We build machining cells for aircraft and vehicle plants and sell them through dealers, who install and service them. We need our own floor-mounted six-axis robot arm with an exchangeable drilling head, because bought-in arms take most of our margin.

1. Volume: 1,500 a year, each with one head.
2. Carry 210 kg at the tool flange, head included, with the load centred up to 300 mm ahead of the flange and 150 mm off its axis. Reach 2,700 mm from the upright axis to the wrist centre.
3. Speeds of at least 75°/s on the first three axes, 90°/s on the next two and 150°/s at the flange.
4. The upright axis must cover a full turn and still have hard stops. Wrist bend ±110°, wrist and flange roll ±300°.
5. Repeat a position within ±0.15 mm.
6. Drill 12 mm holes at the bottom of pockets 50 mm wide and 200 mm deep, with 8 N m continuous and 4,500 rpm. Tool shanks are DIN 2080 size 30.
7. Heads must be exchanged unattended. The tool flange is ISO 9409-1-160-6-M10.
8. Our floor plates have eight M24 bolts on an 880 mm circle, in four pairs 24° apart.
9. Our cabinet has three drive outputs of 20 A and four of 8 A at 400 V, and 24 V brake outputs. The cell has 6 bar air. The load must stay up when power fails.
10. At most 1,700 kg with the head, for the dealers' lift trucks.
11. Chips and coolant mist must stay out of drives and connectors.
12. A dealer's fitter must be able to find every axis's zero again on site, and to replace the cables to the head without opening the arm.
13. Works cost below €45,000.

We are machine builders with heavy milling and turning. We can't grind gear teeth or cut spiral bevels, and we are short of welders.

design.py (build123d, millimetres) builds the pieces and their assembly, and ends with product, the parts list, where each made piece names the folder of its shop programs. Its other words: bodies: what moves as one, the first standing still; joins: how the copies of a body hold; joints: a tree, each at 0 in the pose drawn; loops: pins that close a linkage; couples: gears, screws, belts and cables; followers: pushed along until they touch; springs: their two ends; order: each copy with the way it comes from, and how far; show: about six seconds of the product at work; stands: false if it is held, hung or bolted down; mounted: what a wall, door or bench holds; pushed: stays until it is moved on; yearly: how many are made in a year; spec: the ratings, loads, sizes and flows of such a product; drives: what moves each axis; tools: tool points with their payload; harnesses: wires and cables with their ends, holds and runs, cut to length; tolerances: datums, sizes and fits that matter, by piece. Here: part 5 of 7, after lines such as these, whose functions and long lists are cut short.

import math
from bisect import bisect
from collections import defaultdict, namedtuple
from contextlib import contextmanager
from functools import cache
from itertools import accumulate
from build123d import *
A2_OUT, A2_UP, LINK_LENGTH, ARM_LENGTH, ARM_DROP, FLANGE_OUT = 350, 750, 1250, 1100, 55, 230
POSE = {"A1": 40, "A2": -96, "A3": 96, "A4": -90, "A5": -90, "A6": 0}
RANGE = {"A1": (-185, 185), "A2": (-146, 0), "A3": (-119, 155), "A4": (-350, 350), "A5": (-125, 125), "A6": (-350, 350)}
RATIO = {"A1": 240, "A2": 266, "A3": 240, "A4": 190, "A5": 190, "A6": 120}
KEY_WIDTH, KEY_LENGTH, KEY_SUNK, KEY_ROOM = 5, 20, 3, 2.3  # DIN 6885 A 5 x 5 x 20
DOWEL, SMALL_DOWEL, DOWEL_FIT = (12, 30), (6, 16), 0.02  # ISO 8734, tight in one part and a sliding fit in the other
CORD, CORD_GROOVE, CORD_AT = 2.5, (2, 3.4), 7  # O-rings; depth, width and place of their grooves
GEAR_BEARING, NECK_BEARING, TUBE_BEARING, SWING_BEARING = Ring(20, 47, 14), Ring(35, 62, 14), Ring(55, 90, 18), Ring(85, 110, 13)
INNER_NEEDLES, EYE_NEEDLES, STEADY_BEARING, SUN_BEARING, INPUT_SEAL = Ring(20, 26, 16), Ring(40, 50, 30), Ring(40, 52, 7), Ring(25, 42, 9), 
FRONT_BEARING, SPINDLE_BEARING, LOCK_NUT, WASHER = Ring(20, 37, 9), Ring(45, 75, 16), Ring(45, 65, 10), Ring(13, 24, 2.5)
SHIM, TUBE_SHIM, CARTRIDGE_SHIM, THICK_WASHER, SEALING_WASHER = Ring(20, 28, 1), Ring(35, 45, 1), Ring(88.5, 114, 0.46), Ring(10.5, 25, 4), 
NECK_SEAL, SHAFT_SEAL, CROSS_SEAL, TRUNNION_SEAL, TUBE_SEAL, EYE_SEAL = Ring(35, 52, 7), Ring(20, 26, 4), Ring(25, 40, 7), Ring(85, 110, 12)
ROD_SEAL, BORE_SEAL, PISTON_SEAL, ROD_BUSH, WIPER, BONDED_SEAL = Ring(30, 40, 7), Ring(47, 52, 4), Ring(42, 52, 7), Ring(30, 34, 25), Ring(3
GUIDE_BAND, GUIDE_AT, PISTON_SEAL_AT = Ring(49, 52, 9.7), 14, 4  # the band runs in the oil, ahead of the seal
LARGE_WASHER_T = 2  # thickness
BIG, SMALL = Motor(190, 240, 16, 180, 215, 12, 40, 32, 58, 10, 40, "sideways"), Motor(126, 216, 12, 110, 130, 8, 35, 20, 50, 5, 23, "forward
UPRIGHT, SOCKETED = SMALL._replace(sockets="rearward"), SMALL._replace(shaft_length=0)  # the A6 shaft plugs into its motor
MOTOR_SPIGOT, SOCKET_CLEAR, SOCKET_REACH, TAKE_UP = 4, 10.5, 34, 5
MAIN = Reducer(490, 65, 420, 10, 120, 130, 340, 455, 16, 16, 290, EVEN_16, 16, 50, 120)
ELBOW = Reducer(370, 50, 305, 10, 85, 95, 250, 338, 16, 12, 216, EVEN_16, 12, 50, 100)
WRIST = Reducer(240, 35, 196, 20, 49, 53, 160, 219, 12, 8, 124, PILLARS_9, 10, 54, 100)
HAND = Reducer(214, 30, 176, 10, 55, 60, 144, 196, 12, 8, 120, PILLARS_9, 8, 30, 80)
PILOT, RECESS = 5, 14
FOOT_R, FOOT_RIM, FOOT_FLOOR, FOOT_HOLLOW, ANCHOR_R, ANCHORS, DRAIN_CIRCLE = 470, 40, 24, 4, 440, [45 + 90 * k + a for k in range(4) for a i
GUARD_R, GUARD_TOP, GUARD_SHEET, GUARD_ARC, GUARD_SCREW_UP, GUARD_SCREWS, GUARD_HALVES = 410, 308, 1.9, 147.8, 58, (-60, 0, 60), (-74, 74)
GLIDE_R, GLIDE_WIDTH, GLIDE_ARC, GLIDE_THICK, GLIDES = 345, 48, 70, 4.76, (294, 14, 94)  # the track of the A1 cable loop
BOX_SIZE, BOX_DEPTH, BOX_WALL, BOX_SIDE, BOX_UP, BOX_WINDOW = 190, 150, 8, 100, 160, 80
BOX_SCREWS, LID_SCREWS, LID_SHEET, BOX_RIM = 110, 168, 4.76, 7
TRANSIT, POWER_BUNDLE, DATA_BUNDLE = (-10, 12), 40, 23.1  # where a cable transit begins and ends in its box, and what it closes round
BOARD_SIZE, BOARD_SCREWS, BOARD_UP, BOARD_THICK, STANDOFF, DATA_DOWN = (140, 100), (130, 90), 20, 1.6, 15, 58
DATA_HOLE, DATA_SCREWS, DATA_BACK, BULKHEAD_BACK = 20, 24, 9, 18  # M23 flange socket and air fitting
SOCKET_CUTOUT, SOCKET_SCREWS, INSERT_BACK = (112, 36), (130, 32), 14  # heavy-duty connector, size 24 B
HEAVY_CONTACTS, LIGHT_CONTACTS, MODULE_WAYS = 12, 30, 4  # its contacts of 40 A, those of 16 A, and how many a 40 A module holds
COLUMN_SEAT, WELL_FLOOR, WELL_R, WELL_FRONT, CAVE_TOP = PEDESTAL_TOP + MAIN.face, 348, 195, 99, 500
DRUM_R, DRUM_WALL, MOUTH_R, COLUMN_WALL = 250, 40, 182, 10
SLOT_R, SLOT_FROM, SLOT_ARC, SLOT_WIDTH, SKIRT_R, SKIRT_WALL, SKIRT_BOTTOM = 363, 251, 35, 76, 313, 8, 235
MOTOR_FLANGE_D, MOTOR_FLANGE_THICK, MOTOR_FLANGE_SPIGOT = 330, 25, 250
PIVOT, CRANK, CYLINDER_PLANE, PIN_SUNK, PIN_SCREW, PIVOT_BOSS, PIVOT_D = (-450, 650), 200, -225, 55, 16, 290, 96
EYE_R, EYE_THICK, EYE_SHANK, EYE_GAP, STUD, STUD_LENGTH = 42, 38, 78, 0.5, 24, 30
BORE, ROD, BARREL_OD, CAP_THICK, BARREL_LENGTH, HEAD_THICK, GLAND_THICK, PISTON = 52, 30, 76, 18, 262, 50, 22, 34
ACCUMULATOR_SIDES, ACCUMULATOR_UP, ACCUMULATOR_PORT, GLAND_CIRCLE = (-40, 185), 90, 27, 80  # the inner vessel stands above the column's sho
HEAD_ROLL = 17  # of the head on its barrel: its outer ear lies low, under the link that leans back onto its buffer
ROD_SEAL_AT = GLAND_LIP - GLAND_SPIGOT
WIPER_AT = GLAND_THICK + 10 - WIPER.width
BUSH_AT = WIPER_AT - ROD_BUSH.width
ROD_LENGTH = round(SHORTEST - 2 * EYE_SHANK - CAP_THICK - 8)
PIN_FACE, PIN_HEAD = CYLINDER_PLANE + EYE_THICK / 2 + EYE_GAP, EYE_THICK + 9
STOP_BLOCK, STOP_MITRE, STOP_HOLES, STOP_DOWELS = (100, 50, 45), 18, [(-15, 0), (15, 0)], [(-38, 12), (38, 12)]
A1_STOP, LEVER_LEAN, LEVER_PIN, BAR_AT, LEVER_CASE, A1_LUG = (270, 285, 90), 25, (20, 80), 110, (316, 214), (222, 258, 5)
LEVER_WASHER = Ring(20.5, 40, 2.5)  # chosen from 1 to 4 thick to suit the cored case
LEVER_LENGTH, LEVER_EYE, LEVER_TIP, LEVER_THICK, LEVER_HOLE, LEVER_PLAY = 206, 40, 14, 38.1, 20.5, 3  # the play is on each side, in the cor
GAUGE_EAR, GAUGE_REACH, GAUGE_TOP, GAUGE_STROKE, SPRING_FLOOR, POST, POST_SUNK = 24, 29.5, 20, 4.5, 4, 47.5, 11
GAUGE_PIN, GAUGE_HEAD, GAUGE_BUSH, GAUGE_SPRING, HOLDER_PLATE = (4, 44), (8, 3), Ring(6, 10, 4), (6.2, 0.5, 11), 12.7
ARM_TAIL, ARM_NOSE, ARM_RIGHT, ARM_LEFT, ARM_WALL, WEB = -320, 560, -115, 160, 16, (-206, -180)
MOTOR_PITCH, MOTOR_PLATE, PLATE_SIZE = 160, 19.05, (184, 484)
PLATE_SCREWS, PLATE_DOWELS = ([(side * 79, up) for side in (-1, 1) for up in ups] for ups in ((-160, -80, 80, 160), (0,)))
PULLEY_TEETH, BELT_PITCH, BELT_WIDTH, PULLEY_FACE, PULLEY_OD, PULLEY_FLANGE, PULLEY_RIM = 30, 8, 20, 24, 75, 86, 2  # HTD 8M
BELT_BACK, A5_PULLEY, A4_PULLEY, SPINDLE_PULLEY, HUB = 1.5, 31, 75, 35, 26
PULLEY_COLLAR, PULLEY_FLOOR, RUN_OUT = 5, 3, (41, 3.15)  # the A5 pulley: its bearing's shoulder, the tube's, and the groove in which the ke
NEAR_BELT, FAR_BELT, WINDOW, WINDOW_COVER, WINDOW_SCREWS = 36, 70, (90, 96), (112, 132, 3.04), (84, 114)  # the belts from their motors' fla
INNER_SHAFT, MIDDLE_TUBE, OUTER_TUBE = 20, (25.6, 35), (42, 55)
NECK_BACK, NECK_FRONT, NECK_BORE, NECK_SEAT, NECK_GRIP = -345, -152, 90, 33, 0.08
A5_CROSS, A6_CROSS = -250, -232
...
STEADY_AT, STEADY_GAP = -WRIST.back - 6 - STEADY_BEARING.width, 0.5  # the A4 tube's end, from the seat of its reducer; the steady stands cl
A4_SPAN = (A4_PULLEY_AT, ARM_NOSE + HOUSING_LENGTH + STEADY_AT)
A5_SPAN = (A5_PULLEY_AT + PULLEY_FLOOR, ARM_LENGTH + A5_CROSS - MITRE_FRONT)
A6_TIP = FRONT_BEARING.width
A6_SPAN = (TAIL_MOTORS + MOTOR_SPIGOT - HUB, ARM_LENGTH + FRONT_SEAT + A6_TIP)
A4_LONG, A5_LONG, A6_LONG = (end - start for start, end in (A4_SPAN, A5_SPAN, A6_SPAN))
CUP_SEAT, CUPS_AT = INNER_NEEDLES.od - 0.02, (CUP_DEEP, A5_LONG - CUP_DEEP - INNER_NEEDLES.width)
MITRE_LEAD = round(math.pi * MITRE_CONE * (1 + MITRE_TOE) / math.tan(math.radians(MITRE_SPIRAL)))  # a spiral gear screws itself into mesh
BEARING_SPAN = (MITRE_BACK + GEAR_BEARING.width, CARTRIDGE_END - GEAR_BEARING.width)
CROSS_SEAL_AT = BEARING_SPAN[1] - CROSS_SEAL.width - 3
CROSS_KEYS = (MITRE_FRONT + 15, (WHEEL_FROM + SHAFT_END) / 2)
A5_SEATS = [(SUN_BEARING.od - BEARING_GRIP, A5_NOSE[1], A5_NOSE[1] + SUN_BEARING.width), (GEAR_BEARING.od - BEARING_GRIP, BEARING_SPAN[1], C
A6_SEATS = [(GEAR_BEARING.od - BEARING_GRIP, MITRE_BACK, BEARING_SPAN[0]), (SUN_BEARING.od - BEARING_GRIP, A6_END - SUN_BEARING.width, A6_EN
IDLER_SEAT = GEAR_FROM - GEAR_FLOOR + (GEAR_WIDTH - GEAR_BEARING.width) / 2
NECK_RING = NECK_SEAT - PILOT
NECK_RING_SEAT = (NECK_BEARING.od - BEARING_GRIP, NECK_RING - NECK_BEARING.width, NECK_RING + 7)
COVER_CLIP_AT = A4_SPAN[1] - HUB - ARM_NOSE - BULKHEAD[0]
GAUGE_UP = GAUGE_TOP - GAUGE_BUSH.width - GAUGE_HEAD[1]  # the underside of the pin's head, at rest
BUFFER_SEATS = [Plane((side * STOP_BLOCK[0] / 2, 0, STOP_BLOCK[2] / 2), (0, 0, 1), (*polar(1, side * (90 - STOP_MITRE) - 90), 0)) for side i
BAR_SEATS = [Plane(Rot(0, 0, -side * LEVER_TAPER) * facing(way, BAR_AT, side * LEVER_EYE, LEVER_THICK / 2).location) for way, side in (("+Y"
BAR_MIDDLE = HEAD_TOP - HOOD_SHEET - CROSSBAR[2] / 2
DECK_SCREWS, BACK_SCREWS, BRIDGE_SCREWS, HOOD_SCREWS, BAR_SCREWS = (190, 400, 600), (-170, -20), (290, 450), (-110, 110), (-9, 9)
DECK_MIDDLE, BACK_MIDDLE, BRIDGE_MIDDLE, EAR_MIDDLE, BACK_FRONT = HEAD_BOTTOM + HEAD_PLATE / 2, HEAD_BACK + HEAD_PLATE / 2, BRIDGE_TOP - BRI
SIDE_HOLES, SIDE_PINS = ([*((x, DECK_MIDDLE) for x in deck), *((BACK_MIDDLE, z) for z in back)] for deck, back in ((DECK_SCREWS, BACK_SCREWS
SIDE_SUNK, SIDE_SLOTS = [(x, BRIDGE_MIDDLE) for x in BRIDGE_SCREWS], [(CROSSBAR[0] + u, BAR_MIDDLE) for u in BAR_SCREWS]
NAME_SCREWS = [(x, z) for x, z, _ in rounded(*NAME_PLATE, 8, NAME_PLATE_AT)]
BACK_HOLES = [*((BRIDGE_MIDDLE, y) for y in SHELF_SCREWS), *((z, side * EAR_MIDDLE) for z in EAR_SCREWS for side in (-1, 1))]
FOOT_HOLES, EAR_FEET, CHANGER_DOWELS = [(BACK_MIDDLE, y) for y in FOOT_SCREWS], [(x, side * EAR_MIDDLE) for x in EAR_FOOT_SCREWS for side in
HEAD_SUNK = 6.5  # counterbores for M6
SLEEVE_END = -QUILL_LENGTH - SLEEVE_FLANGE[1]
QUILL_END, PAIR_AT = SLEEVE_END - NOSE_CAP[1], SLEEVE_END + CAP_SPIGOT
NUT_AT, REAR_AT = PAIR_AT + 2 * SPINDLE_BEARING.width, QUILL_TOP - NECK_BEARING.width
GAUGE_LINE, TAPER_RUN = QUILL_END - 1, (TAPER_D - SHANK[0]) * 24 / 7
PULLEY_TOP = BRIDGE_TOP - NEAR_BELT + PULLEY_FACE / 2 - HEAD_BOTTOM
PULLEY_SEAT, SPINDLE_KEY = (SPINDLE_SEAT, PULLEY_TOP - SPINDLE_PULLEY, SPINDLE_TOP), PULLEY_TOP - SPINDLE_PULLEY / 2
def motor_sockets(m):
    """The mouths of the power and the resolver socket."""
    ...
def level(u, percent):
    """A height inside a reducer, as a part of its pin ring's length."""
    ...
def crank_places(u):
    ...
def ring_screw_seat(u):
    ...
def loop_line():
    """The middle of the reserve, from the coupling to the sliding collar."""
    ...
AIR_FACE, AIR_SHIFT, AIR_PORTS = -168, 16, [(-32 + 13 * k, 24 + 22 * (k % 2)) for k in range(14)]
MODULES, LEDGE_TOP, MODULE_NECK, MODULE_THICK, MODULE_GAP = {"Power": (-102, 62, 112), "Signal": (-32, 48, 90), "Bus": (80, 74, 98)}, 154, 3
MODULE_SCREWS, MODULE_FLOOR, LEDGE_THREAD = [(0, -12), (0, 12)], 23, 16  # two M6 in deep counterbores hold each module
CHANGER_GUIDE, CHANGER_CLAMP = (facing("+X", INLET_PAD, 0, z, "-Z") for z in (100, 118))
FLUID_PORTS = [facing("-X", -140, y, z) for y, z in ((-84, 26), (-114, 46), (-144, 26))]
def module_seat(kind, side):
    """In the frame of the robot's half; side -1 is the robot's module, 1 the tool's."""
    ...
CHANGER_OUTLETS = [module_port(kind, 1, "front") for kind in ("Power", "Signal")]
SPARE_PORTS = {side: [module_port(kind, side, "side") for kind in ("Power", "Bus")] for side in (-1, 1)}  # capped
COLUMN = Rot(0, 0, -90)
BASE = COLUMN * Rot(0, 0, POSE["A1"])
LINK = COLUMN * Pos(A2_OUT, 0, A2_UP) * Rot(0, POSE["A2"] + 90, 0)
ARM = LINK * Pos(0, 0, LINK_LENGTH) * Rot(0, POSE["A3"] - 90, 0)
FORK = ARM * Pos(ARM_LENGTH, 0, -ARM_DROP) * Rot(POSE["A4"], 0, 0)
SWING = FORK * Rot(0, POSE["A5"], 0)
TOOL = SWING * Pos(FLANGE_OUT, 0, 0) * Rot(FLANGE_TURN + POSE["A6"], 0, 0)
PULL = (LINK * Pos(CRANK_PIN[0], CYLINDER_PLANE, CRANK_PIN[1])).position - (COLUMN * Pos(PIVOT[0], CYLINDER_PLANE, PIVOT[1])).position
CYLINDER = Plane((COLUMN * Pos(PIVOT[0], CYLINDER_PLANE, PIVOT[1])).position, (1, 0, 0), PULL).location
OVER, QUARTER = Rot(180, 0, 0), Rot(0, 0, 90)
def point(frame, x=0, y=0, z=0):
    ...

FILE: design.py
def way(frame, x=0, y=0, z=1):
    return [round(v, 6) for v in ((frame * Pos(x, y, z)).position - frame.position).normalized()]


def on(frame, plane, up=0):
    return frame * plane.location * Pos(0, 0, up)


def up(frame, z):
    return frame * Pos(0, 0, z)


def along_arm(x, above=0):
    return on(ARM, facing("+X", x, 0, above - ARM_DROP))


# ================================================================ copies, joints and order of assembly
# Screws are grade 12.9 and go in with thread locker, as do the studs in the eyes; the flat joints of the oil chambers take flange sealant
# Endless belts are looped over their pulleys by hand, which the order calls "wound"
PLACES, BODIES, JOINS, JOINTS, COUPLES, SPRINGS, STEPS, MOTORS = defaultdict(list), defaultdict(list), [], [], [], [], [[]], {}


def last(piece):
    return f"{piece}-{len(PLACES[piece])}"


def put(piece, body, places, side=1, travel=150, join=None, also=False, **step):
    """Places copies, and lists their step. They come along their own z (side 1 or -1) or from the direction given; also adds them to the step before."""
    places, names = places if isinstance(places, list) else [places], []
    for place in places:
        PLACES[piece].append(place)
        names.append(last(piece))
    BODIES[body] += names
    JOINS.extend([name, *join] for name in names if join)
    if also:
        STEPS[-1][-1]["put"] += names
    else:
        STEPS[-1].append({"put": list(names), **(step or {"from": side if isinstance(side, list) else way(places[0], z=side), "travel": travel})})
    return names[-1]


def bench():
    STEPS.append([])


def fit(group, side, travel, **more):
    """Ends what was built on the bench, and puts it in."""
    built = STEPS.pop()
    STEPS[0].append({"group": group, "steps": built})
    STEPS[-1].append({"put": [f"@{group}"], "from": side, "travel": travel, **more})


def screws(size, length, body, frame, at=((0, 0),)):
    put(f"Screw M{size}x{length}", body, [frame * Pos(u, v) for u, v in at], travel=length + 8)


def dowels(body, frame, at, tight, side=1):
    """Half of each on either side of the joint; they are pressed into the copy tight."""
    put("Dowel", body, [frame * Pos(u, v, -DOWEL[1] / 2) for u, v in at], side, DOWEL[1], (tight, "press"))


def diamond_pin(body, frame, at, tight, side=1):
    """Like a dowel. Its lands lie across the line to the frame's origin, so that the distance along that line is free."""
    place = frame * Pos(*at) * Rot(0, 0, math.degrees(math.atan2(at[1], at[0]))) * Rot(90 - 90 * side, 0, 0)
    put("Diamond pin", body, up(place, -DOWEL[1] / 2), 1, DOWEL[1], (tight, "press"))


def pin_pair(body, frame, at, tight, side=1):
    """A round dowel locates, and a diamond pin opposite clocks."""
    dowels(body, frame, at[:1], tight, side)
    diamond_pin(body, frame, at[1], tight, side)


def hinge(name, parent, frame, child=None, **more):
    JOINTS.append({"name": name, "type": "hinge", "on": parent, "moves": child or name, "at": point(frame), "axis": way(frame), **more})


def couple(follows, drive, ratio, *between, **more):
    COUPLES.append({"follows": follows, "drive": drive, "ratio": ratio, "between": list(between), **more})

def put_bearing(kind, frame, inner, outer, side=1, travel=40):
    """inner and outer: the body of each ring, and the copy that it is pressed to, if any."""
    for ring, (body, seat) in (("inner", inner), ("outer", outer)):
        put(f"{kind} bearing {ring}", body, frame, side, travel, seat and (seat, "press"), ring == "outer")


def put_key(body, frame, diameter, middle, shaft):
    put("Key", body, frame * Pos(diameter / 2 - KEY_SUNK, 0, middle), way(frame, 1, 0, 0), 10, (shaft, "press"))


def put_reducer(axis, kind, u, ring, out, shaft, length, carrier_piece=None, cover=False):
    """ring and out: body and frame of the pin ring and of the carrier; shaft: piece and body of the input, and its frame unless it has bearings and a step of its own."""
    case = put(f"{kind} pin ring", *ring, travel=330)
    put(f"{kind} angular bearing", ring[0], [up(ring[1], level(u, part)) for part in (16, 69)], also=True)
    for seal in ("output", "spigot"):
        put(f"{kind} {seal} seal", *ring, also=True)
    spool = put(carrier_piece or f"{kind} carrier", *out, also=True)
    put(f"{kind} disc", out[0], [out[1], up(out[1], level(u, 68) - level(u, 50))], also=True)
    planet = put(f"{kind} crank", out[0], [out[1] * Pos(*at) for at in crank_places(u)], also=True)
    lid = cover and put(f"{kind} input cover", *ring, also=True)
    couple(shaft[1], axis, RATIO[axis], put(*shaft, also=True) if shaft[2:] else f"{shaft[0]}-1", {"A5": lid, "A6": planet}.get(axis, spool), unit=True)  # on A5 the carrier stands, and the case turns
    screws(u.ring_screw, length, ring[0], up(ring[1], ring_screw_seat(u)), ring_holes(u))
    return case


def put_motor(axis, m, body, frame, rotor, spin=Location()):
    kind = "Main" if m is BIG else "Wrist"
    MOTORS[axis] = (put("Spindle motor" if m is UPRIGHT else f"{kind} motor", body, frame, -1, 100), put("Socket rotor" if m is SOCKETED else f"{kind} rotor", rotor, frame * spin, also=True), m, frame)
    for part in ("stator", "brake", "resolver"):
        put(f"{kind} {part}", body, frame, also=True)


def motor_screws(m, body, frame, length=30):
    screws(m.screw, length, body, up(frame * OVER, m.flange), circle_of(m.circle, 4))


def put_belt_motor(axis, body, frame, belt_out=NEAR_BELT, m=SMALL):
    """belt_out: from the motor's flange to the middle of its belt."""
    pulley_frame = up(frame, belt_out + PULLEY_FACE / 2) * OVER
    bench()
    put_motor(axis, m, body, frame, f"{axis} rotor")
    wheel = put("Motor pulley" if belt_out == NEAR_BELT else "Long motor pulley", f"{axis} rotor", pulley_frame, way(frame), 60, (MOTORS[axis][1], "press"))
    fit(f"{axis} motor", way(frame, z=-1), 120)
    motor_screws(m, body, frame, 25 if m is UPRIGHT else 30)
    hinge(f"{axis} rotor", body, frame)
    return wheel


def put_oil_plugs(body, frame, seats=None):
    for seat in OIL_SEATS[seats or body]:
        put("Oil plug", body, on(frame, seat), travel=14)


def put_stop(axis, body, frame, casting):
    dowels(body, frame, STOP_DOWELS, casting)
    bench()
    put("Stop block", body, frame)
    for seat in BUFFER_SEATS:
        put("Buffer", body, on(frame, seat), travel=20)
    fit(f"{axis} stop", way(frame), 60)
    screws(16, 50, body, up(frame, STOP_BLOCK[2] - 17), STOP_HOLES)


def put_gauge(axis, body, frame):
    """A mastering cartridge: the dial gauge presses its pin down into the notch, and the spring keeps it clear in use."""
    pin = f"{axis} gauge"
    bench()
    case = put("Gauge cartridge", body, frame)
    spring = put("Gauge spring", body, up(frame, SPRING_FLOOR), travel=30)
    put("Gauge pin", pin, up(frame, GAUGE_UP), travel=60)
    put("Gauge bush", body, up(frame, GAUGE_TOP - GAUGE_BUSH.width), 1, 20, (case, "press"))
    fit(pin, way(frame), 30)
    JOINTS.append({"name": pin, "type": "slide", "on": body, "moves": pin, "at": point(frame), "axis": way(frame, z=-1), "range": [0, GAUGE_STROKE]})
    SPRINGS.append({"copy": spring, "from": [body, point(frame, z=SPRING_FLOOR)], "to": [pin, point(frame, z=GAUGE_UP)]})


def put_mitre(piece, body, apex, shaft):
    put("Shim ring", body, up(apex, MITRE_BACK - SHIM.width), -1, 50)
    put_key(body, apex, GEAR_BEARING.bore, CROSS_KEYS[0], shaft)
    return put(piece, body, apex, -1, 50, (shaft, "press"))


def put_end_screw(body, frame):
    put("End washer", body, frame, 1, 30)
    put("Button screw M8x16", body, up(frame, LARGE_WASHER_T), 1, 30)


def put_wheel(piece, body, frame, origin, shaft):
    """It goes on warm, by hand, and its end screw draws it home: no force passes through the bearings."""
    put("Shim ring", body, up(frame, CARTRIDGE_END), 1, 40)
    put_key(body, frame, GEAR_BEARING.bore, CROSS_KEYS[1], shaft)
    wheel = put(piece, body, up(frame, origin), 1, 50, (shaft, "press"))
    put_end_screw(body, up(frame, WHEEL_FLOOR))
    return wheel


def put_cross_drive(body, parent, frame, sealed=True):
    """A cartridge with its shaft and mitre gear, and its screws; sealed, if it leads from the oil to the belt."""
    put("Cartridge shim", "fork", up(frame, GEAR_FLOOR), travel=60)
    bench()
    case, shaft = put("Cartridge", "fork", frame), put("Cross shaft", body, frame)
    put_bearing("Gear", up(frame, MITRE_BACK), (body, shaft), ("fork", case), -1, 60)
    if sealed:
        put("Cross seal", "fork", up(frame, CROSS_SEAL_AT + CROSS_SEAL.width) * OVER, -1, 60, (case, "press"))
        put("Cartridge O-ring", "fork", up(frame, CARTRIDGE_GROOVE), -1, 90)
    put_bearing("Gear", up(frame, BEARING_SPAN[1]), (body, shaft), ("fork", case), 1, 60)
    mitre = put_mitre("Mitre gear", body, frame, shaft)
    fit(body, way(frame), 170, lead=MITRE_LEAD, at=point(frame))
    screws(6, 16, "fork", up(frame, CARTRIDGE_SEAT), cartridge_holes(0))
    hinge(body, parent, frame)
    return mitre, shaft


def put_input_shaft(axis, parent, frame, seats, side):
    """A reducer's sun shaft in its cartridge; seats: the one at the sun first; side: the one away from the sun."""
    body, case = f"{axis} input", put(f"{axis} cartridge", parent, frame)
    put_bearing("Sun", up(frame, seats[0][1]), (body, f"{body} shaft-1"), (parent, case), -side)
    shaft = put(f"{body} shaft", body, frame, -side, 110)  # a tube in the cartridge's bore backs the inner ring
    put_bearing("Gear", up(frame, seats[1][1]), (body, shaft), (parent, case), side, 60)
    hinge(body, parent, frame)
    return shaft


def build_spur_train(cross_shaft):
    """From the A5 cross shaft over an idler to the reducer."""
    cross, centre, floor = on(FORK, facing("+Y", A5_CROSS)), on(FORK, facing("+Y")), on(FORK, THICK_FLOOR) * Pos(A5_CROSS / 2, 0)
    bench()
    shaft = put_input_shaft("A5", "fork", centre, A5_SEATS, 1)
    fit("A5 cartridge", way(centre), 150)
    screws(10, 40, "fork", up(centre, CARTRIDGE_SEAT), out_holes(WRIST))
    first = put_wheel("Spur gear", "A5 cross shaft", cross, GEAR_FROM, cross_shaft)
    third = put_wheel("Spur gear", "A5 input", centre, GEAR_FROM, shaft)
    bench()
    idler = put("Idler gear", "A5 idler", up(floor, GEAR_FROM + GEAR_WIDTH - GEAR_FLOOR) * Rot(0, 0, 180 / IDLER_TEETH) * OVER)  # its lip lies between bearing and cover
    put_bearing("Gear", up(floor, IDLER_SEAT), ("fork", "Idler stud-1"), ("A5 idler", idler), -1)
    put("Idler stud", "fork", floor, -1, 60, ("Fork-1", "press"))  # a tube inside the gear's lip backs the inner ring
    fit("idler", way(floor), 60)  # the ram bears on the stud's end
    hinge("A5 idler", "fork", floor)
    couple("A5 idler", "A5 input", -SPUR_TEETH / IDLER_TEETH, idler, third)
    couple("A5 cross shaft", "A5 idler", -IDLER_TEETH / SPUR_TEETH, first, idler)


def build_side_arm(last_mitre):
    """The slim fork arm, whose belt takes the A6 drive to the wrist centre."""
    shafts = {"A6 cross shaft": ("fork", on(FORK, facing("-Y", A6_CROSS, across="+Z"))), "A6 centre shaft": ("swing", on(FORK, facing("-Y", across="+Z")))}
    dowels("fork", on(FORK, facing("-Y", y=-SIDE_SEAT)), SIDE_DOWELS, "Fork-1")
    put("Side arm", "fork", FORK, way(FORK, 0, -1, 0))
    screws(10, 45, "fork", on(FORK, SLIM_FLOOR), SIDE_SCREWS)
    mitres, wheels = [], []
    for body, (parent, frame) in shafts.items():
        mitre, shaft = put_cross_drive(body, parent, frame)
        mitres.append(mitre)
        wheels.append(put_wheel("Centre pulley" if wheels else "Wrist pulley", body, frame, BELT_FROM, shaft))
    loop = put("Wrist belt", "fork", on(FORK, facing("-Y", A6_CROSS), BELT_FROM + PULLEY_FACE / 2), in_place="wound")
    stud_at = on(FORK, SLIM_FLOOR) * Pos(*ROLLER_AT)
    put("Roller hub", "fork", stud_at)
    roller = put("Belt roller", "belt roller", stud_at, also=True)
    screws(10, 45, "fork", on(FORK, SLIM_FLOOR, ROLLER_SEAT), [ROLLER_SCREW])
    hinge("belt roller", "fork", stud_at)
    couple("A6 centre shaft", "A6 input", -1, mitres[1], last_mitre)
    couple("A6 cross shaft", "A6 centre shaft", 1, *wheels, belt=loop)
    couple("belt roller", "A6 centre shaft", -round(PITCH_R / (ROLLER_D / 2 + BELT_BACK), 2), roller, wheels[1], belt=loop, crossed=True)
    return mitres[0]


def main_axes():
    chain = ("base", "column", "link", "arm", "fork", "swing", "flange")
    frames = (COLUMN * OVER, on(LINK, facing("+Y")), on(ARM, facing("+Y")), on(FORK, facing("+X")), on(FORK, facing("+Y")), on(SWING, facing("+X")))
    for axis, parent, child, frame in zip(POSE, chain, chain[1:], frames):
        hinge(axis, parent, frame, child, range=[end - POSE[axis] for end in RANGE[axis]])


BOXES = [on(BASE, seat, GASKET_SET) for seat in BOX_SEATS]
CONNECTOR_LID, RESOLVER_LID = (up(box, BOX_DEPTH + GASKET_SET) for box in BOXES)
BOARD = RESOLVER_LID * Pos(0, BOARD_UP, -STANDOFF) * Rot(0, 180, 0)


def build_base():
    base, lever = put("Base", "base", BASE), on(BASE, LEVER_SEAT, -LEVER_THICK / 2) * Rot(0, 0, LEVER_LEAN)
    put("Cable clamp", "base", on(BASE, CLAMP_SEATS["base"][0]))
    put("Glide strip", "base", [BASE * Rot(0, 0, middle) * Pos(0, 0, FOOT_FLOOR) for middle in GLIDES], travel=300)
    put("Countersunk screw M5x16", "base", [BASE * Pos(*polar(GLIDE_R, middle + a), FOOT_FLOOR + GLIDE_THICK) for middle in GLIDES for a in GLIDE_SCREWS], travel=24)
    put_oil_plugs("base", BASE)
    put("Earth stud", "base", on(BASE, EARTH_SEAT), travel=20)
    put("Notch post", "base", on(BASE, POST_SEATS["A1"]), join=(base, "press"))
    bench()
    put("Stop lever", "A1 stop", lever)
    for seat in BAR_SEATS:
        put("Buffer bar", "A1 stop", on(lever, seat), travel=20)
    fit("A1 stop", [0, 0, 1], 200)
    put("Lever washer", "base", [up(lever, z) for z in (-LEVER_PLAY, LEVER_THICK + LEVER_PLAY - LEVER_WASHER.width)], [0, 0, 1], 200)
    put("Lever pin", "base", on(BASE, LEVER_SEAT, LEVER_CASE[0] - A1_STOP[0] - LEVER_PIN[1] - 0.5), 1, 75, (base, "press"))
    hinge("A1 stop", "base", lever, range=[-2 * LEVER_LEAN, 0])
    for frame, entry in zip(BOXES, ("Power transit", "Data transit")):
        put("Box gasket", "base", up(frame, -GASKET_SET))
        box = put("Base box", "base", frame)
        screws(8, 20, "base", up(frame, BOX_WALL), corners(BOX_SCREWS))
        put(entry, "base", frame, travel=190, join=(box, "press"))


def build_guards():
    """They go on when the cable loop is laid."""
    for half in GUARD_HALVES:
        put("Cable guard", "base", BASE * Rot(0, 0, half), way(BASE, *polar(1, half), 0), 300)
    for seat in GUARD_SEATS:
        put("Button screw M6x12", "base", on(BASE, seat, GUARD_SHEET), travel=20)
    put("Foot cloth", "base", BASE, join=("Base-1", "rests"), in_place="wound")


def build_lids():
    for box in BOXES:
        put("Lid gasket", "base", up(box, BOX_DEPTH))
    bench()
    put("Connector lid", "base", CONNECTOR_LID)
    put("Motor socket", "base", up(CONNECTOR_LID, LID_SHEET))
    put("Socket insert", "base", up(CONNECTOR_LID, LID_SHEET), also=True)
    screws(4, 10, "base", up(CONNECTOR_LID, LID_SHEET + 5), corners(*SOCKET_SCREWS))
    put("Air bulkhead", "base", CONNECTOR_LID * Pos(0, -DATA_DOWN, LID_SHEET))
    put("Bulkhead nut", "base", CONNECTOR_LID * Pos(0, -DATA_DOWN) * OVER)
    fit("connector lid", way(CONNECTOR_LID), 60)
    bench()
    put("Resolver lid", "base", RESOLVER_LID)
    put("Data socket", "base", RESOLVER_LID * Pos(0, -DATA_DOWN, LID_SHEET))
    put("Data insert", "base", RESOLVER_LID * Pos(0, -DATA_DOWN, LID_SHEET), also=True)
    screws(3, 8, "base", RESOLVER_LID * Pos(0, -DATA_DOWN, LID_SHEET + 3), corners(DATA_SCREWS))
    put("Standoff", "base", [RESOLVER_LID * Pos(*at, -STANDOFF) for at in BOARD_HOLES], -1)
    put("Sealing washer", "base", [RESOLVER_LID * Pos(*at, LID_SHEET) for at in BOARD_HOLES], travel=20)
    screws(3, 10, "base", up(RESOLVER_LID, LID_SHEET + SEALING_WASHER.width), BOARD_HOLES)
    put("Resolver board", "base", BOARD)
    screws(3, 8, "base", up(BOARD, BOARD_THICK), BOARD_POSTS)
    fit("resolver lid", way(RESOLVER_LID), 60)
    for lid in (CONNECTOR_LID, RESOLVER_LID):
        screws(5, 14, "base", up(lid, LID_SHEET), LID_HOLES)


def build_column():
    motor = on(COLUMN, facing("-Z", z=WELL_FLOOR + MOTOR_FLANGE_THICK, across="+Y"))
    put_reducer("A1", "Main", MAIN, ("base", on(BASE, PEDESTAL)), ("column", on(COLUMN, PEDESTAL)), ("A1 input gear", "A1 rotor", motor), 70)
    bench()
    put("Column", "column", COLUMN)
    for k, seat in enumerate(CLAMP_SEATS["column"]):
        put("Cable clamp" if k < 2 else "Hose clamp", "column", on(COLUMN, seat), travel=20)
    put("Core plug", "column", on(COLUMN, FLANK_CAP), join=("Column-1", "press"))
    put("Type plate", "column", on(COLUMN, TYPE_PLATE_SEAT), join=("Column-1", "glue"))
    put("Link plug", "column", on(COLUMN, PIVOT_SEAT, -PIVOT_BOSS) * OVER, travel=20, join=("Column-1", "press"))
    fit("column", [0, 0, 1], 200)
    flange = put("Motor flange", "column", on(COLUMN, WELL), path=[[0, 0, 40], [-420, 0, 0]])
    put("Input seal", "column", up(motor, MOTOR_SPIGOT + 1), -1, 30, (flange, "press"))
    for hole in out_holes(MAIN):
        screws(16, 100, "column", on(COLUMN, WELL, MOTOR_FLANGE_THICK), [hole])
    put("Oil plug", "column", on(on(COLUMN, WELL), A1_FILLER), travel=14)
    put_motor("A1", BIG, "column", motor, "A1 rotor")
    motor_screws(BIG, "column", motor, 35)
    hinge("A1 rotor", "column", motor)


def build_shoulder():
    motor = on(COLUMN, facing("-Y", A2_OUT, DRUM_WALL, A2_UP, "-Z"))
    put("Input seal", "column", up(motor, 12), 1, 60, ("Column-1", "press"))
    put_reducer("A2", "Main", MAIN, ("column", on(COLUMN, A2_SEAT)), ("link", on(LINK, facing("-Y"))), ("A2 input gear", "A2 rotor", motor), 70)
    put_stop("A2", "column", on(COLUMN, A2_STOP_SEAT), "Column-1")
    link = put("Link arm", "link", LINK, way(motor), 200)
    screws(16, 60, "link", on(LINK, HUB_BACK), out_holes(MAIN))
    put("End cap", "link", on(LINK, facing("-Y"), MAIN.face + PILOT), join=(last("Main carrier"), "press"))
    put("Core plug", "link", [on(LINK, seat) for seat in CORE_SEATS], join=(link, "press"))
    put("Link plug", "link", on(LINK, LINK_PLUG_SEAT), join=(link, "press"))
    for seat in CLAMP_SEATS["link"]:
        put("Hose clamp", "link", on(LINK, seat))
    put_stop("A3", "link", on(LINK, A3_STOP_SEAT), link)
    for axis in ("A2", "A3"):
        put("Notch post", "link", on(LINK, POST_SEATS[axis]), join=(link, "press"))
    put_oil_plugs("column", COLUMN)
    put_motor("A2", BIG, "column", motor, "A2 rotor")
    motor_screws(BIG, "column", motor)
    hinge("A2 rotor", "column", motor)


def build_elbow():
    motor, carrier_frame = on(ARM, facing("-Y", y=ARM_LEFT, across="-X")), on(LINK, facing("-Y", 0, ARM_RIGHT, LINK_LENGTH))
    bench()
    housing = put("Arm housing", "arm", ARM)
    put_oil_plugs("arm", ARM)
    put("Input seal", "arm", on(ARM, A3_SEAT, -24), 1, 60, (housing, "press"))
    put_reducer("A3", "Elbow", ELBOW, ("arm", on(ARM, A3_SEAT)), ("link", carrier_frame), ("A3 input gear", "A3 rotor", motor), 60)
    fit("arm", way(motor, z=-1), 200)
    screws(12, 50, "link", on(LINK, ELBOW_OUTSIDE), out_holes(ELBOW))
    put("End cap", "link", up(carrier_frame, ELBOW.face + PILOT), join=("Elbow carrier-1", "press"))
    put_motor("A3", BIG, "arm", motor, "A3 rotor")
    motor_screws(BIG, "arm", motor, 35)
    hinge("A3 rotor", "arm", motor)
    put("Cable clamp", "arm", on(ARM, CLAMP_SEATS["arm"][0]))


def build_swing():
    """The swing body with both of its reducers and the tool flange."""
    a5, a6, centre = on(SWING, A5_SEAT), on(SWING, A6_SEAT), on(SWING, facing("+X", across="+Z"))
    out = on(TOOL, facing("+X", SWING_NOSE - FLANGE_OUT))
    bench()
    body = put("Swing body", "swing", SWING)
    put("Cartridge shim", "swing", up(centre, A6_WALL[1]), travel=60)
    bench()
    mitre = put_mitre("Left mitre gear", "A6 input", centre, put_input_shaft("A6", "swing", centre, A6_SEATS[::-1], -1))
    fit("A6 cartridge", way(a6), 150)
    screws(6, 16, "swing", up(centre, A6_END), cartridge_holes(0))
    put_reducer("A6", "Hand", HAND, ("swing", a6), ("flange", out), ("A6 input shaft", "A6 input"), 35, cover=True)
    put("Flange cap", "flange", up(out, HAND.face + PILOT), join=("Hand carrier-1", "press"))
    bench()
    diamond_pin("flange", up(out, HAND.face), *out_pin(HAND), put("Tool flange", "flange", up(out, HAND.face)), -1)
    fit("tool flange", way(out), 60)
    screws(8, 35, "flange", up(out, HAND.face + FLANGE_THICK - 9), out_holes(HAND))
    put_reducer("A5", "Wrist", WRIST, ("swing", a5), ("fork", on(FORK, A5_SEAT)), ("A5 input shaft", "A5 input"), 40, cover=True)
    put("Notch post", "swing", on(SWING, POST_SEATS["A5"]), join=(body, "press"))
    put_bearing("Swing", on(SWING, TRUNNION, -SWING_BEARING.width - TRUNNION_SEAL.width), ("fork", "Cartridge-3"), ("swing", body))
    put("Trunnion seal", "swing", on(SWING, TRUNNION) * OVER, -1, 30, (body, "press"))
    fit("swing", way(a5, z=-1), 420)
    return mitre


def build_a4_tube(frame):
    """The tube with its locating bearing, the seal cover and the reducer's sun shaft, whose hub holds the steady of the A5 tube."""
    wall, end = along_arm(ARM_NOSE + BULKHEAD[0]), along_arm(A4_SPAN[1])
    bench()
    tube = put("A4 tube", "A4 tube", frame)
    put_bearing("Tube", up(wall, COVER_CLIP_AT - TUBE_BEARING.width), ("A4 tube", tube), ("arm", "Seal cover-1"), 1, 60)
    put_key("A4 tube", end, OUTER_TUBE[1], -HUB / 2, tube)
    cover = put("Seal cover", "arm", wall, -1, 1000)  # warmed, it drops over the bearing
    put("Cover circlip", "arm", up(wall, COVER_CLIP_AT), 1, 50, (cover, "snap"))
    put("Tube seal", "arm", up(wall, SEAL_COVER[2] - TUBE_SEAL.width), 1, 30, (cover, "press"))
    put("Cover O-ring", "arm", up(wall, CORD_AT), travel=30)
    bench()
    sun = put("A4 input shaft", "A4 tube", up(end, -STEADY_AT), join=(tube, "press"))
    bench()
    bush = put("Steady sleeve", "A5 tube", up(end, STEADY_GAP), join=("A5 tube-1", "glue"))
    put_bearing("Steady", up(end, STEADY_GAP), ("A5 tube", bush), ("A4 tube", sun), -1, 20)
    fit("steady", way(frame, z=-1), 50)
    fit("A4 input shaft", way(frame), 60)
    fit("A4 tube", way(frame, z=-1), 1150)
    screws(6, 16, "arm", up(wall, -SEAL_COVER[1]) * OVER, circle_of(SEAL_CIRCLE, 6))
    return tube

def build_wrist():
    back, a5_apex, a6_apex = way(ARM, -1, 0, 0), along_arm(ARM_LENGTH + A5_CROSS) * OVER, along_arm(ARM_LENGTH + A6_CROSS) * QUARTER
    inner, middle, outer, neck = along_arm(A6_SPAN[0]) * QUARTER, along_arm(A5_SPAN[0]), along_arm(A4_SPAN[0]), along_arm(ARM_LENGTH + NECK_BACK + PILOT)
    pin_pair("arm", on(ARM, NOSE), NOSE_DOWELS, "Arm housing-1")
    bench()
    fork, front = put("Fork", "fork", FORK), along_arm(ARM_LENGTH + FRONT_SEAT)
    put_bearing("Front", front, ("A6 shaft", "A6 shaft-1"), ("fork", fork))  # it carries the first A6 mitre gear, takes its thrust and fixes its mounting distance
    put("Bore circlip", "fork", up(front, FRONT_BEARING.width), 1, 30, (fork, "snap"))
    bench()
    tube = put("A5 tube", "A5 tube", middle)
    for at, side in zip(CUPS_AT, (-1, 1)):
        put("Inner needles", "A5 tube", up(middle, at), side, 200, (tube, "press"))  # on a stepped mandrel
    put("Shaft seal", "A5 tube", up(middle, A5_LONG - SHAFT_SEAL.width), 1, 30, (tube, "press"))
    ring = put("Neck ring", "fork", neck, join=(fork, "press"))
    put("Neck O-ring", "fork", up(neck, CORD_AT), travel=90)
    put("Neck seal", "fork", up(neck, 2), 1, 100, (ring, "press"))
    put_bearing("Neck", up(neck, NECK_RING_SEAT[1]), ("A5 tube", tube), ("fork", ring), 1, 70)
    put("Neck circlip", "fork", up(neck, NECK_RING), 1, 50, (ring, "snap"))
    put("Tube shim", "A5 tube", up(neck, NECK_RING), 1, 50)
    put_key("A5 tube", along_arm(A5_SPAN[1]), MIDDLE_TUBE[1], -HUB / 2, tube)
    a5_driver = put("Hollow mitre gear", "A5 tube", a5_apex, -1, 50, (tube, "press"))
    shaft = put("A6 shaft", "A6 shaft", inner, 1, 1200)
    put_key("A6 shaft", along_arm(A6_SPAN[1]) * QUARTER, INNER_SHAFT, -A6_TIP - HUB / 2, shaft)
    a6_driver = put("Left mitre gear", "A6 shaft", a6_apex, 1, 50, (shaft, "press"))
    put("Shim ring", "A6 shaft", up(front, -SHIM.width), 1, 30)
    fit("shafts", back, 220)
    put_end_screw("A6 shaft", up(front, A6_TIP))
    put("Front cap", "fork", on(FORK, FORK_FRONT), 1, 30, (fork, "press"))
    a5_mitre, cross_shaft = put_cross_drive("A5 cross shaft", "fork", on(FORK, facing("+Y", A5_CROSS)), False)
    diamond_pin("fork", on(FORK, facing("-Y", y=FORK_SEAT)), *out_pin(WRIST), fork)
    last_mitre = build_swing()
    for seat in A5_STOP_SEATS:
        put("Wrist buffer", "fork", on(FORK, seat), travel=12)
    build_spur_train(cross_shaft)
    a6_mitre = build_side_arm(last_mitre)
    for axis, rim, arm in (("A5", THICK_RIM, THICK_ARM), ("A6", SLIM_RIM, SLIM_ARM)):
        put(f"{axis} gasket", "fork", on(FORK, rim))
        put(f"{axis} cover", "fork", on(FORK, rim, GASKET_SET))
        screws(6, 16, "fork", on(FORK, rim, GASKET_SET + COVER_RIM), cover_screws(arm))
    seat, out = along_arm(ARM_NOSE + HOUSING_LENGTH), on(FORK, facing("+X", NECK_BACK - WRIST.face))
    diamond_pin("fork", up(out, WRIST.face), *out_pin(WRIST), fork, -1)
    bench()
    housing = put("Wrist housing", "arm", on(ARM, NOSE))
    put("Notch post", "arm", on(on(ARM, NOSE), POST_SEATS["A4"]), join=(housing, "press"))
    put_reducer("A4", "Wrist", WRIST, ("arm", seat), ("fork", out), ("A4 input shaft", "A4 tube"), 40, "A4 carrier")
    put("Input seal", "fork", up(out, WRIST.face + PILOT - 1) * OVER, -1, 30, ("A4 carrier-1", "press"))
    fit("wrist housing", back, 1100)
    screws(10, 80, "fork", up(out, level(WRIST, 16)) * OVER, out_holes(WRIST))
    tube = build_a4_tube(outer)
    fit("wrist", way(outer), 1000)
    for hole in NOSE_HOLES:
        put("Thick washer", "arm", on(ARM, NOSE, HOUSING_FLANGE) * Pos(*hole), travel=20)
        screws(10, 45, "arm", on(ARM, NOSE, HOUSING_FLANGE + THICK_WASHER.width), [hole])
    put_bearing("Tube", along_arm(WEB[0]), ("A4 tube", tube), ("arm", None), -1, 150)  # its inner ring is warmed, and slides on by hand
    for body, diameter in (("A4 tube", OUTER_TUBE[1]), ("A5 tube", MIDDLE_TUBE[1]), ("A6 shaft", INNER_SHAFT)):
        put_key(body, PLACES[body][0], diameter, HUB / 2, f"{body}-1")
    hinge("A4 tube", "arm", outer)
    hinge("A5 tube", "fork", neck)  # the inner shafts and their motors also turn once with each turn of A4; here they are counted from the fork
    hinge("A6 shaft", "fork", neck)
    couple("A5 tube", "A5 cross shaft", 1, a5_driver, a5_mitre)
    couple("A6 shaft", "A6 cross shaft", -1, a6_driver, a6_mitre)


def build_tail():
    """The pulleys go on warm, by hand."""
    tube_pulley = put("Tube pulley", "A4 tube", along_arm(A4_PULLEY_AT), -1, 180, ("A4 tube-1", "press"))
    shaft_pulley = put("Shaft pulley", "A5 tube", along_arm(A5_PULLEY_AT), -1, join=("A5 tube-1", "press"))
    put_bearing("Neck", along_arm(A5_PULLEY_AT - PULLEY_COLLAR - NECK_BEARING.width), ("A5 tube", shaft_pulley), ("arm", None), -1, 60)
    upper, lower = (put("Arm belt", "arm", along_arm(TAIL_MOTORS + belt_out) * Rot(0, 0, turn), in_place="wound") for belt_out, turn in ((FAR_BELT, 90), (NEAR_BELT, -90)))
    put("Small dowel", "arm", [on(ARM, TAIL) * Pos(*at, -SMALL_DOWEL[1] / 2) for at in PLATE_DOWELS], 1, 25, ("Arm housing-1", "press"))
    put("Motor plate", "arm", on(ARM, TAIL))
    screws(8, 35, "arm", on(ARM, TAIL, MOTOR_PLATE), PLATE_SCREWS)
    put_motor("A6", SOCKETED, "arm", along_arm(TAIL_MOTORS), "A6 shaft", QUARTER)
    motor_screws(SMALL, "arm", along_arm(TAIL_MOTORS))
    couple("A4 rotor", "A4 tube", 1, put_belt_motor("A4", "arm", along_arm(TAIL_MOTORS, MOTOR_PITCH), FAR_BELT), tube_pulley, belt=upper)
    couple("A5 rotor", "A5 tube", 1, put_belt_motor("A5", "arm", along_arm(TAIL_MOTORS, -MOTOR_PITCH)), shaft_pulley, belt=lower)
    put("Belt cover", "arm", on(ARM, WINDOW_SEAT), travel=20)
    put("Button screw M6x12", "arm", [on(ARM, WINDOW_SEAT, WINDOW_COVER[2]) * Pos(*at) for at in corners(*WINDOW_SCREWS)], travel=20)


def build_counterbalance():
    cap_at = up(CYLINDER, EYE_SHANK)
    head_at, rod_at = up(cap_at, CAP_THICK + BARREL_LENGTH) * Rot(0, 0, HEAD_ROLL), up(CYLINDER, PULL.length - EYE_SHANK - ROD_LENGTH)
    gland_at = up(head_at, HEAD_THICK)
    bench()
    cap = put("Cylinder cap", "cylinder", cap_at)
    rear_eye = put("Eye", "cylinder", CYLINDER, -1, 40)  # drawn tight before the welding, whose jig sets the head's roll from this eye's bore
    barrel = put("Barrel", "cylinder", up(cap_at, CAP_THICK), join=(cap, "weld"))
    put("Cylinder head", "cylinder", head_at, join=(barrel, "weld"))
    put("Breather", "cylinder", on(cap_at, BREATHER_SEAT), travel=20)
    bench()
    put("Piston rod", "piston", rod_at)
    put("Piston seal", "piston", up(rod_at, PISTON_SEAL_AT), in_place="opened")
    put("Guide band", "piston", up(rod_at, GUIDE_AT), in_place="wound")
    fit("piston rod", way(CYLINDER), 340)
    bench()
    gland = put("Gland", "cylinder", gland_at)
    put("Bore seal", "cylinder", up(gland_at, -6), -1, 30)
    put("Rod seal", "cylinder", up(gland_at, ROD_SEAL_AT + ROD_SEAL.width) * OVER, 1, 40)  # folded, it passes the lip
    for piece, frame in (("Rod bush", up(gland_at, BUSH_AT)), ("Wiper", up(gland_at, WIPER_AT))):
        put(piece, "cylinder", frame, 1, 40, (gland, "press"))
    fit("gland", way(CYLINDER), 340)
    screws(8, 35, "cylinder", up(gland_at, GLAND_THICK), circle_of(GLAND_CIRCLE, 6, 0))
    put("Bellows", "cylinder", up(gland_at, GLAND_THICK), join=("Gland-1", "press"))
    for piece, lift in (("Bonded seal", 0), ("Accumulator", BONDED_SEAL.width)):
        put(piece, "cylinder", [head_at * OVER * Pos(*at, lift) for at in ACCUMULATOR_HOLES], travel=30)
    for piece, seat in (("Bursting plug", PLUG_SEAT), ("Fill coupling", FILL_SEAT), ("Pressure gauge", DIAL_SEAT)):
        put(piece, "cylinder", on(head_at, seat), travel=20)
    rod_end = up(CYLINDER, PULL.length) * OVER
    rod_eye = put("Eye", "piston", rod_end, -1, 40)
    for body, frame, eye in (("cylinder", CYLINDER, rear_eye), ("piston", rod_end, rod_eye)):
        put("Eye needles", body, on(frame, facing("+X", -EYE_NEEDLES.width / 2)), 1, 50, (eye, "press"))
        for side in ("+X", "-X"):
            put("Eye seal", body, on(frame, facing(side), EYE_NEEDLES.width / 2), 1, 20, (eye, "press"))
    fit("counterbalance", way(on(COLUMN, PIVOT_SEAT)), 400)
    for body, frame, casting in (("column", on(COLUMN, PIVOT_SEAT), "Column-1"), ("link", on(LINK, CRANK_SEAT) * Rot(0, 0, 180), "Link arm-1")):
        put("Pivot pin", body, frame, join=(casting, "press"))
        put("Grease nipple", body, up(frame, PIN_HEAD), travel=20)
    put("Pin screw", "column", on(COLUMN, PIVOT_LOCK, PIN_SCREW), travel=32)
    put("Pin screw", "link", on(LINK, CRANK_LOCK, PIN_SCREW), path=[[24 * v for v in way(LINK, -1, 0, 0)], [0, 0, -100], [-400, 0, 0]])
    hinge("cylinder", "column", on(CYLINDER, facing("+X")))
    JOINTS.append({"name": "piston", "type": "slide", "on": "cylinder", "moves": "piston", "at": point(gland_at), "axis": way(CYLINDER), "range": [-2, 225]})


CHANGER = on(TOOL, facing("+X"))
TOOL_HALF = up(CHANGER, CHANGER_ROBOT)


def build_spindle(frame):
    bench()
    spindle = put("Spindle", "spindle", frame)
    for z in (PAIR_AT, PAIR_AT + SPINDLE_BEARING.width):
        put_bearing("Spindle", up(frame, z), ("spindle", spindle), ("flange", None), 1, 280)
    put("Lock nut", "spindle", up(frame, NUT_AT), travel=240)
    put("Spindle sleeve", "flange", frame, travel=280)
    put_bearing("Neck", up(frame, REAR_AT), ("spindle", spindle), ("flange", None), 1, 120)
    put("Nose cap", "flange", frame, -1)
    screws(6, 35, "flange", up(frame, QUILL_END) * OVER, circle_of(CAP_CIRCLE, 6, 0))
    put_key("spindle", frame, SPINDLE_SEAT, SPINDLE_KEY, spindle)
    wheel = put("Spindle pulley", "spindle", up(frame, PULLEY_TOP) * OVER, -1, 60, (spindle, "press"))
    fit("spindle", way(frame, z=-1), 280)
    screws(6, 25, "flange", up(frame, SLEEVE_END) * OVER, circle_of(SLEEVE_CIRCLE, 6))
    holder = put("Tool holder", "spindle", up(frame, GAUGE_LINE), -1, 90)
    put("Cutter", "spindle", up(frame, GAUGE_LINE - HOLDER_LENGTH), -1, 50, (holder, "press"))
    put("Washer", "spindle", up(frame, SPINDLE_TOP))
    screws(12, 240, "spindle", up(frame, SPINDLE_TOP + WASHER.width))
    hinge("spindle", "flange", frame)
    return wheel


def build_head_frame(back):
    bridge = up(TOOL, BRIDGE_TOP - BRIDGE_PLATE)
    bench()
    pin_pair("flange", back, CHANGER_DOWELS, put("Head back", "flange", back), -1)
    put("Head bridge", "flange", bridge, way(back))
    put("Head ear", "flange", [on(TOOL, facing("-Y", y=side * EAR_MIDDLE), -HEAD_PLATE / 2) for side in (-1, 1)], way(TOOL, 1, 0, 1))
    screws(6, 20, "flange", up(back, HEAD_SUNK) * OVER, BACK_HOLES)
    screws(6, 25, "flange", bridge * OVER, EAR_FEET)
    fit("head frame", way(TOOL), 150)
    screws(8, 35, "flange", up(TOOL, HEAD_BOTTOM) * OVER, FOOT_HOLES)
    put("Button screw M6x12", "flange", [TOOL * Pos(*at, HEAD_BOTTOM) * OVER for at in DECK_PLUGS], travel=20)
    for side in (1, -1):  # the left side is the right one, moved straight across
        wall = on(TOOL, facing("-Y", y=-side * (HEAD_HALF + SIDE_SHEET)))
        layer = lambda thickness: up(wall, min(side * thickness, 0))
        outward = lambda points, lift=0: [wall * Pos(*at, side * lift) * Rot(90 - 90 * side, 0, 0) for at in points]
        put("Head side", "flange", layer(-SIDE_SHEET), side)
        if side > 0:
            put("Crossbar", "flange", TOOL * Pos(CROSSBAR[0], 0, BAR_MIDDLE))
        for pins, tight in ((SIDE_PINS[:2], "Head deck-1"), (SIDE_PINS[2:], "Head back-1")):
            put("Small dowel", "flange", outward(pins, -SMALL_DOWEL[1]), 1, 25, (tight, "press"))
        put("Button screw M6x20", "flange", outward(SIDE_HOLES + SIDE_SLOTS), travel=25)
        put("Countersunk screw M5x16", "flange", outward(SIDE_SUNK), travel=25)
        put("Name plate", "flange", layer(HOOD_SHEET) * Pos(*NAME_PLATE_AT), side)
        put("Button screw M4x6", "flange", outward(NAME_SCREWS, HOOD_SHEET), travel=15)
        put("Park plate", "flange", layer(PARK_PLATE), side)
        put("Button screw M6x12", "flange", outward([PARK_SCREW], PARK_PLATE), travel=20)
        put("Park pin", "flange", outward([PARK_PIN], PARK_PLATE))
        screws(10, 25, "flange", outward([PARK_PIN], -SIDE_SHEET)[0] * OVER)


def put_modules(side):
    seats = [on(CHANGER, module_seat(kind, side)) for kind in MODULES]
    for k, (kind, seat) in enumerate(zip(MODULES, seats)):
        put(f"{kind} module", "flange", seat, travel=40, also=k > 0)
    put("Module socket", "flange", [on(CHANGER, port) for port in CHANGER_OUTLETS * (side > 0) + SPARE_PORTS[side]], also=True)
    put("Screw M6x35", "flange", [seat * Pos(*at, MODULE_FLOOR) for seat in seats for at in MODULE_SCREWS], travel=110)


def build_head():
    quill_at, motor = TOOL * Pos(SPINDLE_OUT, 0, HEAD_BOTTOM) * Rot(0, 0, 90), on(TOOL, facing("-Z", HEAD_MOTOR, 0, BRIDGE_TOP, "+Y"))
    back = on(TOOL, facing("+X", HEAD_BACK, across="+Z"))
    put("Changer robot half", "flange", CHANGER)
    put("Air couplings", "flange", up(CHANGER, AIR_SHIFT), join=("Changer robot half-1", "press"), also=True)  # push-in cartridges
    put_modules(-1)
    screws(10, 80, "flange", up(CHANGER, CHANGER_ROBOT - 20), circle_of(FLANGE_CIRCLE, 6))
    put("Hose guide", "flange", on(CHANGER, CHANGER_GUIDE), travel=20)
    put("Small clamp", "flange", on(CHANGER, CHANGER_CLAMP), travel=20)
    bench()
    put("Head deck", "flange", up(TOOL, HEAD_BOTTOM))
    put("Quill", "flange", quill_at, -1)
    screws(8, 30, "flange", up(quill_at, HEAD_PLATE), circle_of(QUILL_CIRCLE, 4))
    put("Quill cover", "flange", on(quill_at, QUILL_COVER_SEAT), travel=40)
    put("Button screw M6x12", "flange", [on(quill_at, QUILL_COVER_SEAT, QUILL_COVER[2]) * Pos(*at) for at in QUILL_SCREWS], travel=20)
    wheel = build_spindle(quill_at)
    build_head_frame(back)
    put("Changer tool half", "flange", TOOL_HALF, -1)
    put("Air couplings", "flange", TOOL_HALF, join=("Changer tool half-1", "press"), also=True)
    for port in FLUID_PORTS:
        put("Fluid coupling", "flange", on(TOOL_HALF, port), join=("Changer tool half-1", "press"), also=True)
    put_modules(1)
    screws(10, 30, "flange", up(back, HEAD_PLATE), circle_of(FLANGE_CIRCLE, 4))
    driver = put_belt_motor("spindle", "flange", motor, m=UPRIGHT)
    couple("spindle rotor", "spindle", -1, driver, wheel, belt=put("Head belt", "flange", TOOL * Pos(HEAD_MOTOR, 0, BRIDGE_TOP - NEAR_BELT), in_place="wound"))
    put("Hood", "flange", TOOL, way(TOOL, 1, 0, 1))
    for plane in (facing("+Z", CROSSBAR[0], 0, HEAD_TOP, "+Y"), facing("+X", HEAD_FRONT, 0, DECK_MIDDLE)):
        put("Button screw M6x12", "flange", [on(TOOL, plane) * Pos(y, 0) for y in HOOD_SCREWS], travel=20)
    fit("head", way(CHANGER), 100)


PACK = up(ARM, HOSE_PLATE_UP)


def build_dress_pack():
    put("Hose plate", "arm", PACK)
    screws(10, 30, "arm", up(PACK, HOSE_PLATE), HOSE_PLATE_SCREWS)
    put("Hose clamp", "arm", on(PACK, CLAMP_SEATS["plate"][0]))
    put("Sliding collar", "arm", on(PACK, COLLAR_SEAT))
    put("Hose coupling", "arm", on(PACK, COUPLING_SEAT))
    screws(5, 14, "arm", on(PACK, COUPLING_SEAT, COUPLING_FOOT), COUPLING_HOLES)
    for piece, seat in zip(("Loop guide", "Tail guide"), HORNS_SEATS):
        put(piece, "arm", on(ARM, seat), travel=20)
    spring = put("Loop spring", "arm", ARM, way(ARM, -1, 0, 0), 20)
    SPRINGS.append({"copy": spring, **{end: ["arm", point(ARM, *(loop_line() @ k))] for k, end in enumerate(("from", "to"))}})


def build_fittings():
    put("Gauge holder", "swing", on(SWING, HOLDER_SEAT))
    screws(6, 25, "swing", on(SWING, GAUGE_SEATS["A6"]), HOLDER_SCREWS)
    for axis, body, frame in (("A1", "column", COLUMN), ("A2", "column", COLUMN), ("A3", "arm", ARM), ("A4", "fork", FORK), ("A5", "fork", FORK), ("A6", "swing", SWING)):
        put_gauge(axis, body, on(frame, GAUGE_SEATS[axis]))
    put_oil_plugs("arm", on(ARM, NOSE), "housing")
    for body, frame in (("fork", FORK), ("swing", SWING)):
        put_oil_plugs(body, frame)
    # Each input gear is drawn onto its motor's keyed shaft and goes in with the motor; the order lists it with its reducer
    JOINS.extend([f"{axis} input gear-1", MOTORS[axis][1], "press"] for axis in ("A1", "A2", "A3"))


for stage in (main_axes, build_base, build_column, build_shoulder, build_elbow, build_wrist, build_tail, build_counterbalance, build_dress_pack, build_fittings, build_head, build_lids, build_guards):
    stage()

# ================================================================ wiring
# Supplies, drivers and cables. The cabinet holds the drives, the fuses, the brake outputs and the two-channel stop circuit that cuts them; the cables end at the base.
#   400 V 3-phase from each axis' drive: A1 to A3 20 A (61 A peak), 6 mm2; A4 to A6 and spindle 8 A (26 A peak), 1.5 mm2; motor socket to each power plug
#   The windings give 1.65 and 1.19 N m an amp, and 100 and 72 V at 1,000 rpm: 372 V at the 3,724 rpm of A2, and 360 V at the spindle's 5,000
#   24 V from the brake outputs: up to 2 A for A1 to A3, 1 A for the others; two cores of the same cables, closed by spring when off
#   Motor socket: U, V, W and earth of A1 to A3 on the 40 A contacts 1 to 12; on the 16 A contacts, the brakes on 13 to 26, and U, V, W and earth of A4 to A6 and spindle on 27 to 42
#   24 V 0.3 A and RS-485: data socket to the resolver board, which makes 12 V and 3.3 V and reads each resolver and thermistor by a screened cable
#   24 V 0.2 A: data socket to the changer's unlock valve and its lock and tool sensors; 6 bar air from the bulkhead fitting to its piston
#   Earth: a core of each power cable to its motor, and the cabinet's own conductor to the stud on the base
POWER_CORES = (("U", "black"), ("V", "brown"), ("PE", "green-yellow"), ("BRAKE+", "red"), ("BRAKE-", "blue"), ("W", "grey"))
SIGNAL_COLOURS = ("white", "green", "grey", "blue", "black", "brown", "yellow", "pink", "red")


def plug(copy, by, frame, **more):
    return {"on": copy, "by": by, "at": point(frame), "out": way(frame), "row": way(frame, 1, 0, 0), **more}


def clamp(copy):
    piece, number = copy.split("-")
    frame = PLACES[piece][int(number) - 1]
    return {"by": copy, "at": point(frame, z=CLAMP_HEIGHT), "along": way(frame, 1, 0, 0)}


def breakout(frame, at, along):
    return {"at": point(frame, *at), "along": way(frame, *along)}


def led(frame, *points):
    return [point(frame, *p) for p in points]


def conduit(bore, *via):
    return {"via": list(via), "cover": f"conduit {bore}"}


def tied(*via):
    return {"via": list(via), "cover": "ties"}


def motor_cables(axis, power, pins, signal, both=None):
    """The power and the resolver cable of one motor; both: a plug that takes the two of them."""
    n, (size, d, amps, brake) = CHANNELS.index(axis) + 1, (6, 15, 20, 2) if MOTORS[axis][2] is BIG else (1.5, 10, 8, 1)
    load = {"PE": 0, "BRAKE+": brake, "BRAKE-": brake}
    nets = (f"EXC{n}_P", f"SIN{n}_P", f"COS{n}_P", f"TEMP{n}", "SCREEN", f"EXC{n}_N", f"SIN{n}_N", f"COS{n}_N", "GND")  # four twisted pairs, and the screen's drain wire
    return [{"kind": f"6x{size} screened robot cable 600 V", "d": d, "from": power, "to": both or f"{axis}_power",
             "cores": [[net if net == "PE" else f"{axis}_{net}", str(pins[k]), str(k + 1), colour + " 1 mm2" * net.startswith("BRAKE"), load.get(net, amps)] for k, (net, colour) in enumerate(POWER_CORES)]},
            {"kind": "9x0.25 screened twisted-pair robot cable", "d": 7, "from": signal, "to": both or f"{axis}_signal",
             "cores": [[net, str(k + (7 if signal == power else 1)), str(k + (7 if both else 1)), colour, 0.03] for k, (net, colour) in enumerate(zip(nets, SIGNAL_COLOURS))]}]


def socket_pins(k):
    """Phases and earth of each main motor fill one 40 A module. The 16 A contacts that follow take all the brakes, then the small motors' phases and earths."""
    power, brake = MODULE_WAYS * k + 1, HEAVY_CONTACTS + 2 * k + 1
    if MOTORS[CHANNELS[k]][2] is not BIG:
        power += 2 * len(CHANNELS)
    pins = {"U": power, "V": power + 1, "W": power + 2, "PE": power + 3, "BRAKE+": brake, "BRAKE-": brake + 1}
    return [pins[net] for net, _ in POWER_CORES]


def motor_plugs(axis):
    housing, _, m, frame = MOTORS[axis]
    return {f"{axis}_{kind}": plug(housing, by, on(frame, mouth), keyed="coded insert and label") for kind, by, mouth in zip(("power", "signal"), (f"M{m.plug} 6", "M23 12"), motor_sockets(m))}


def a1_loop():
    """The wrapped bundle lies on the glide strips, turns up, and comes back under the column's plate; the turn rolls round at half the speed of A1."""
    lower, upper, turn = [(*polar(GLIDE_R + 3, a), 56) for a in range(315, 440, 30)], [(*polar(SLOT_R, a), 280) for a in range(435, 320, -26)], 435
    return led(COLUMN, *lower, *((*polar(355, turn + 18 * math.sin(t)), 168 - 112 * math.cos(t)) for t in map(math.radians, (45, 90, 135))), *upper)


def tool_cables(power, pins, signal, data, first, air, end):
    """What the changer needs: the spindle motor's two cables, the lock's valve and sensors, and air."""
    lock = (("IO_24V", "brown"), ("LOCKED", "white"), ("IO_0V", "blue"), ("TOOL_ON", "black"), ("UNLOCK", "grey"))
    return [*motor_cables("spindle", power, pins, signal, end), {"kind": "PU hose 6x4", "d": 6, "from": air, "to": end},
            {"kind": "5x0.34 robot cable", "d": 5.4, "from": data, "to": end, "cores": [[net, str(k + first), str(k + 16), colour, 0.2] for k, (net, colour) in enumerate(lock)]}]


def sealed(box, copy, lid):
    """The cables slide in the transit while the lid is plugged; it is drawn tight from the trough once the lid is on."""
    return {"by": copy, "at": point(box, z=sum(TRANSIT) / 2), "along": way(box, z=-1), "after": lid}
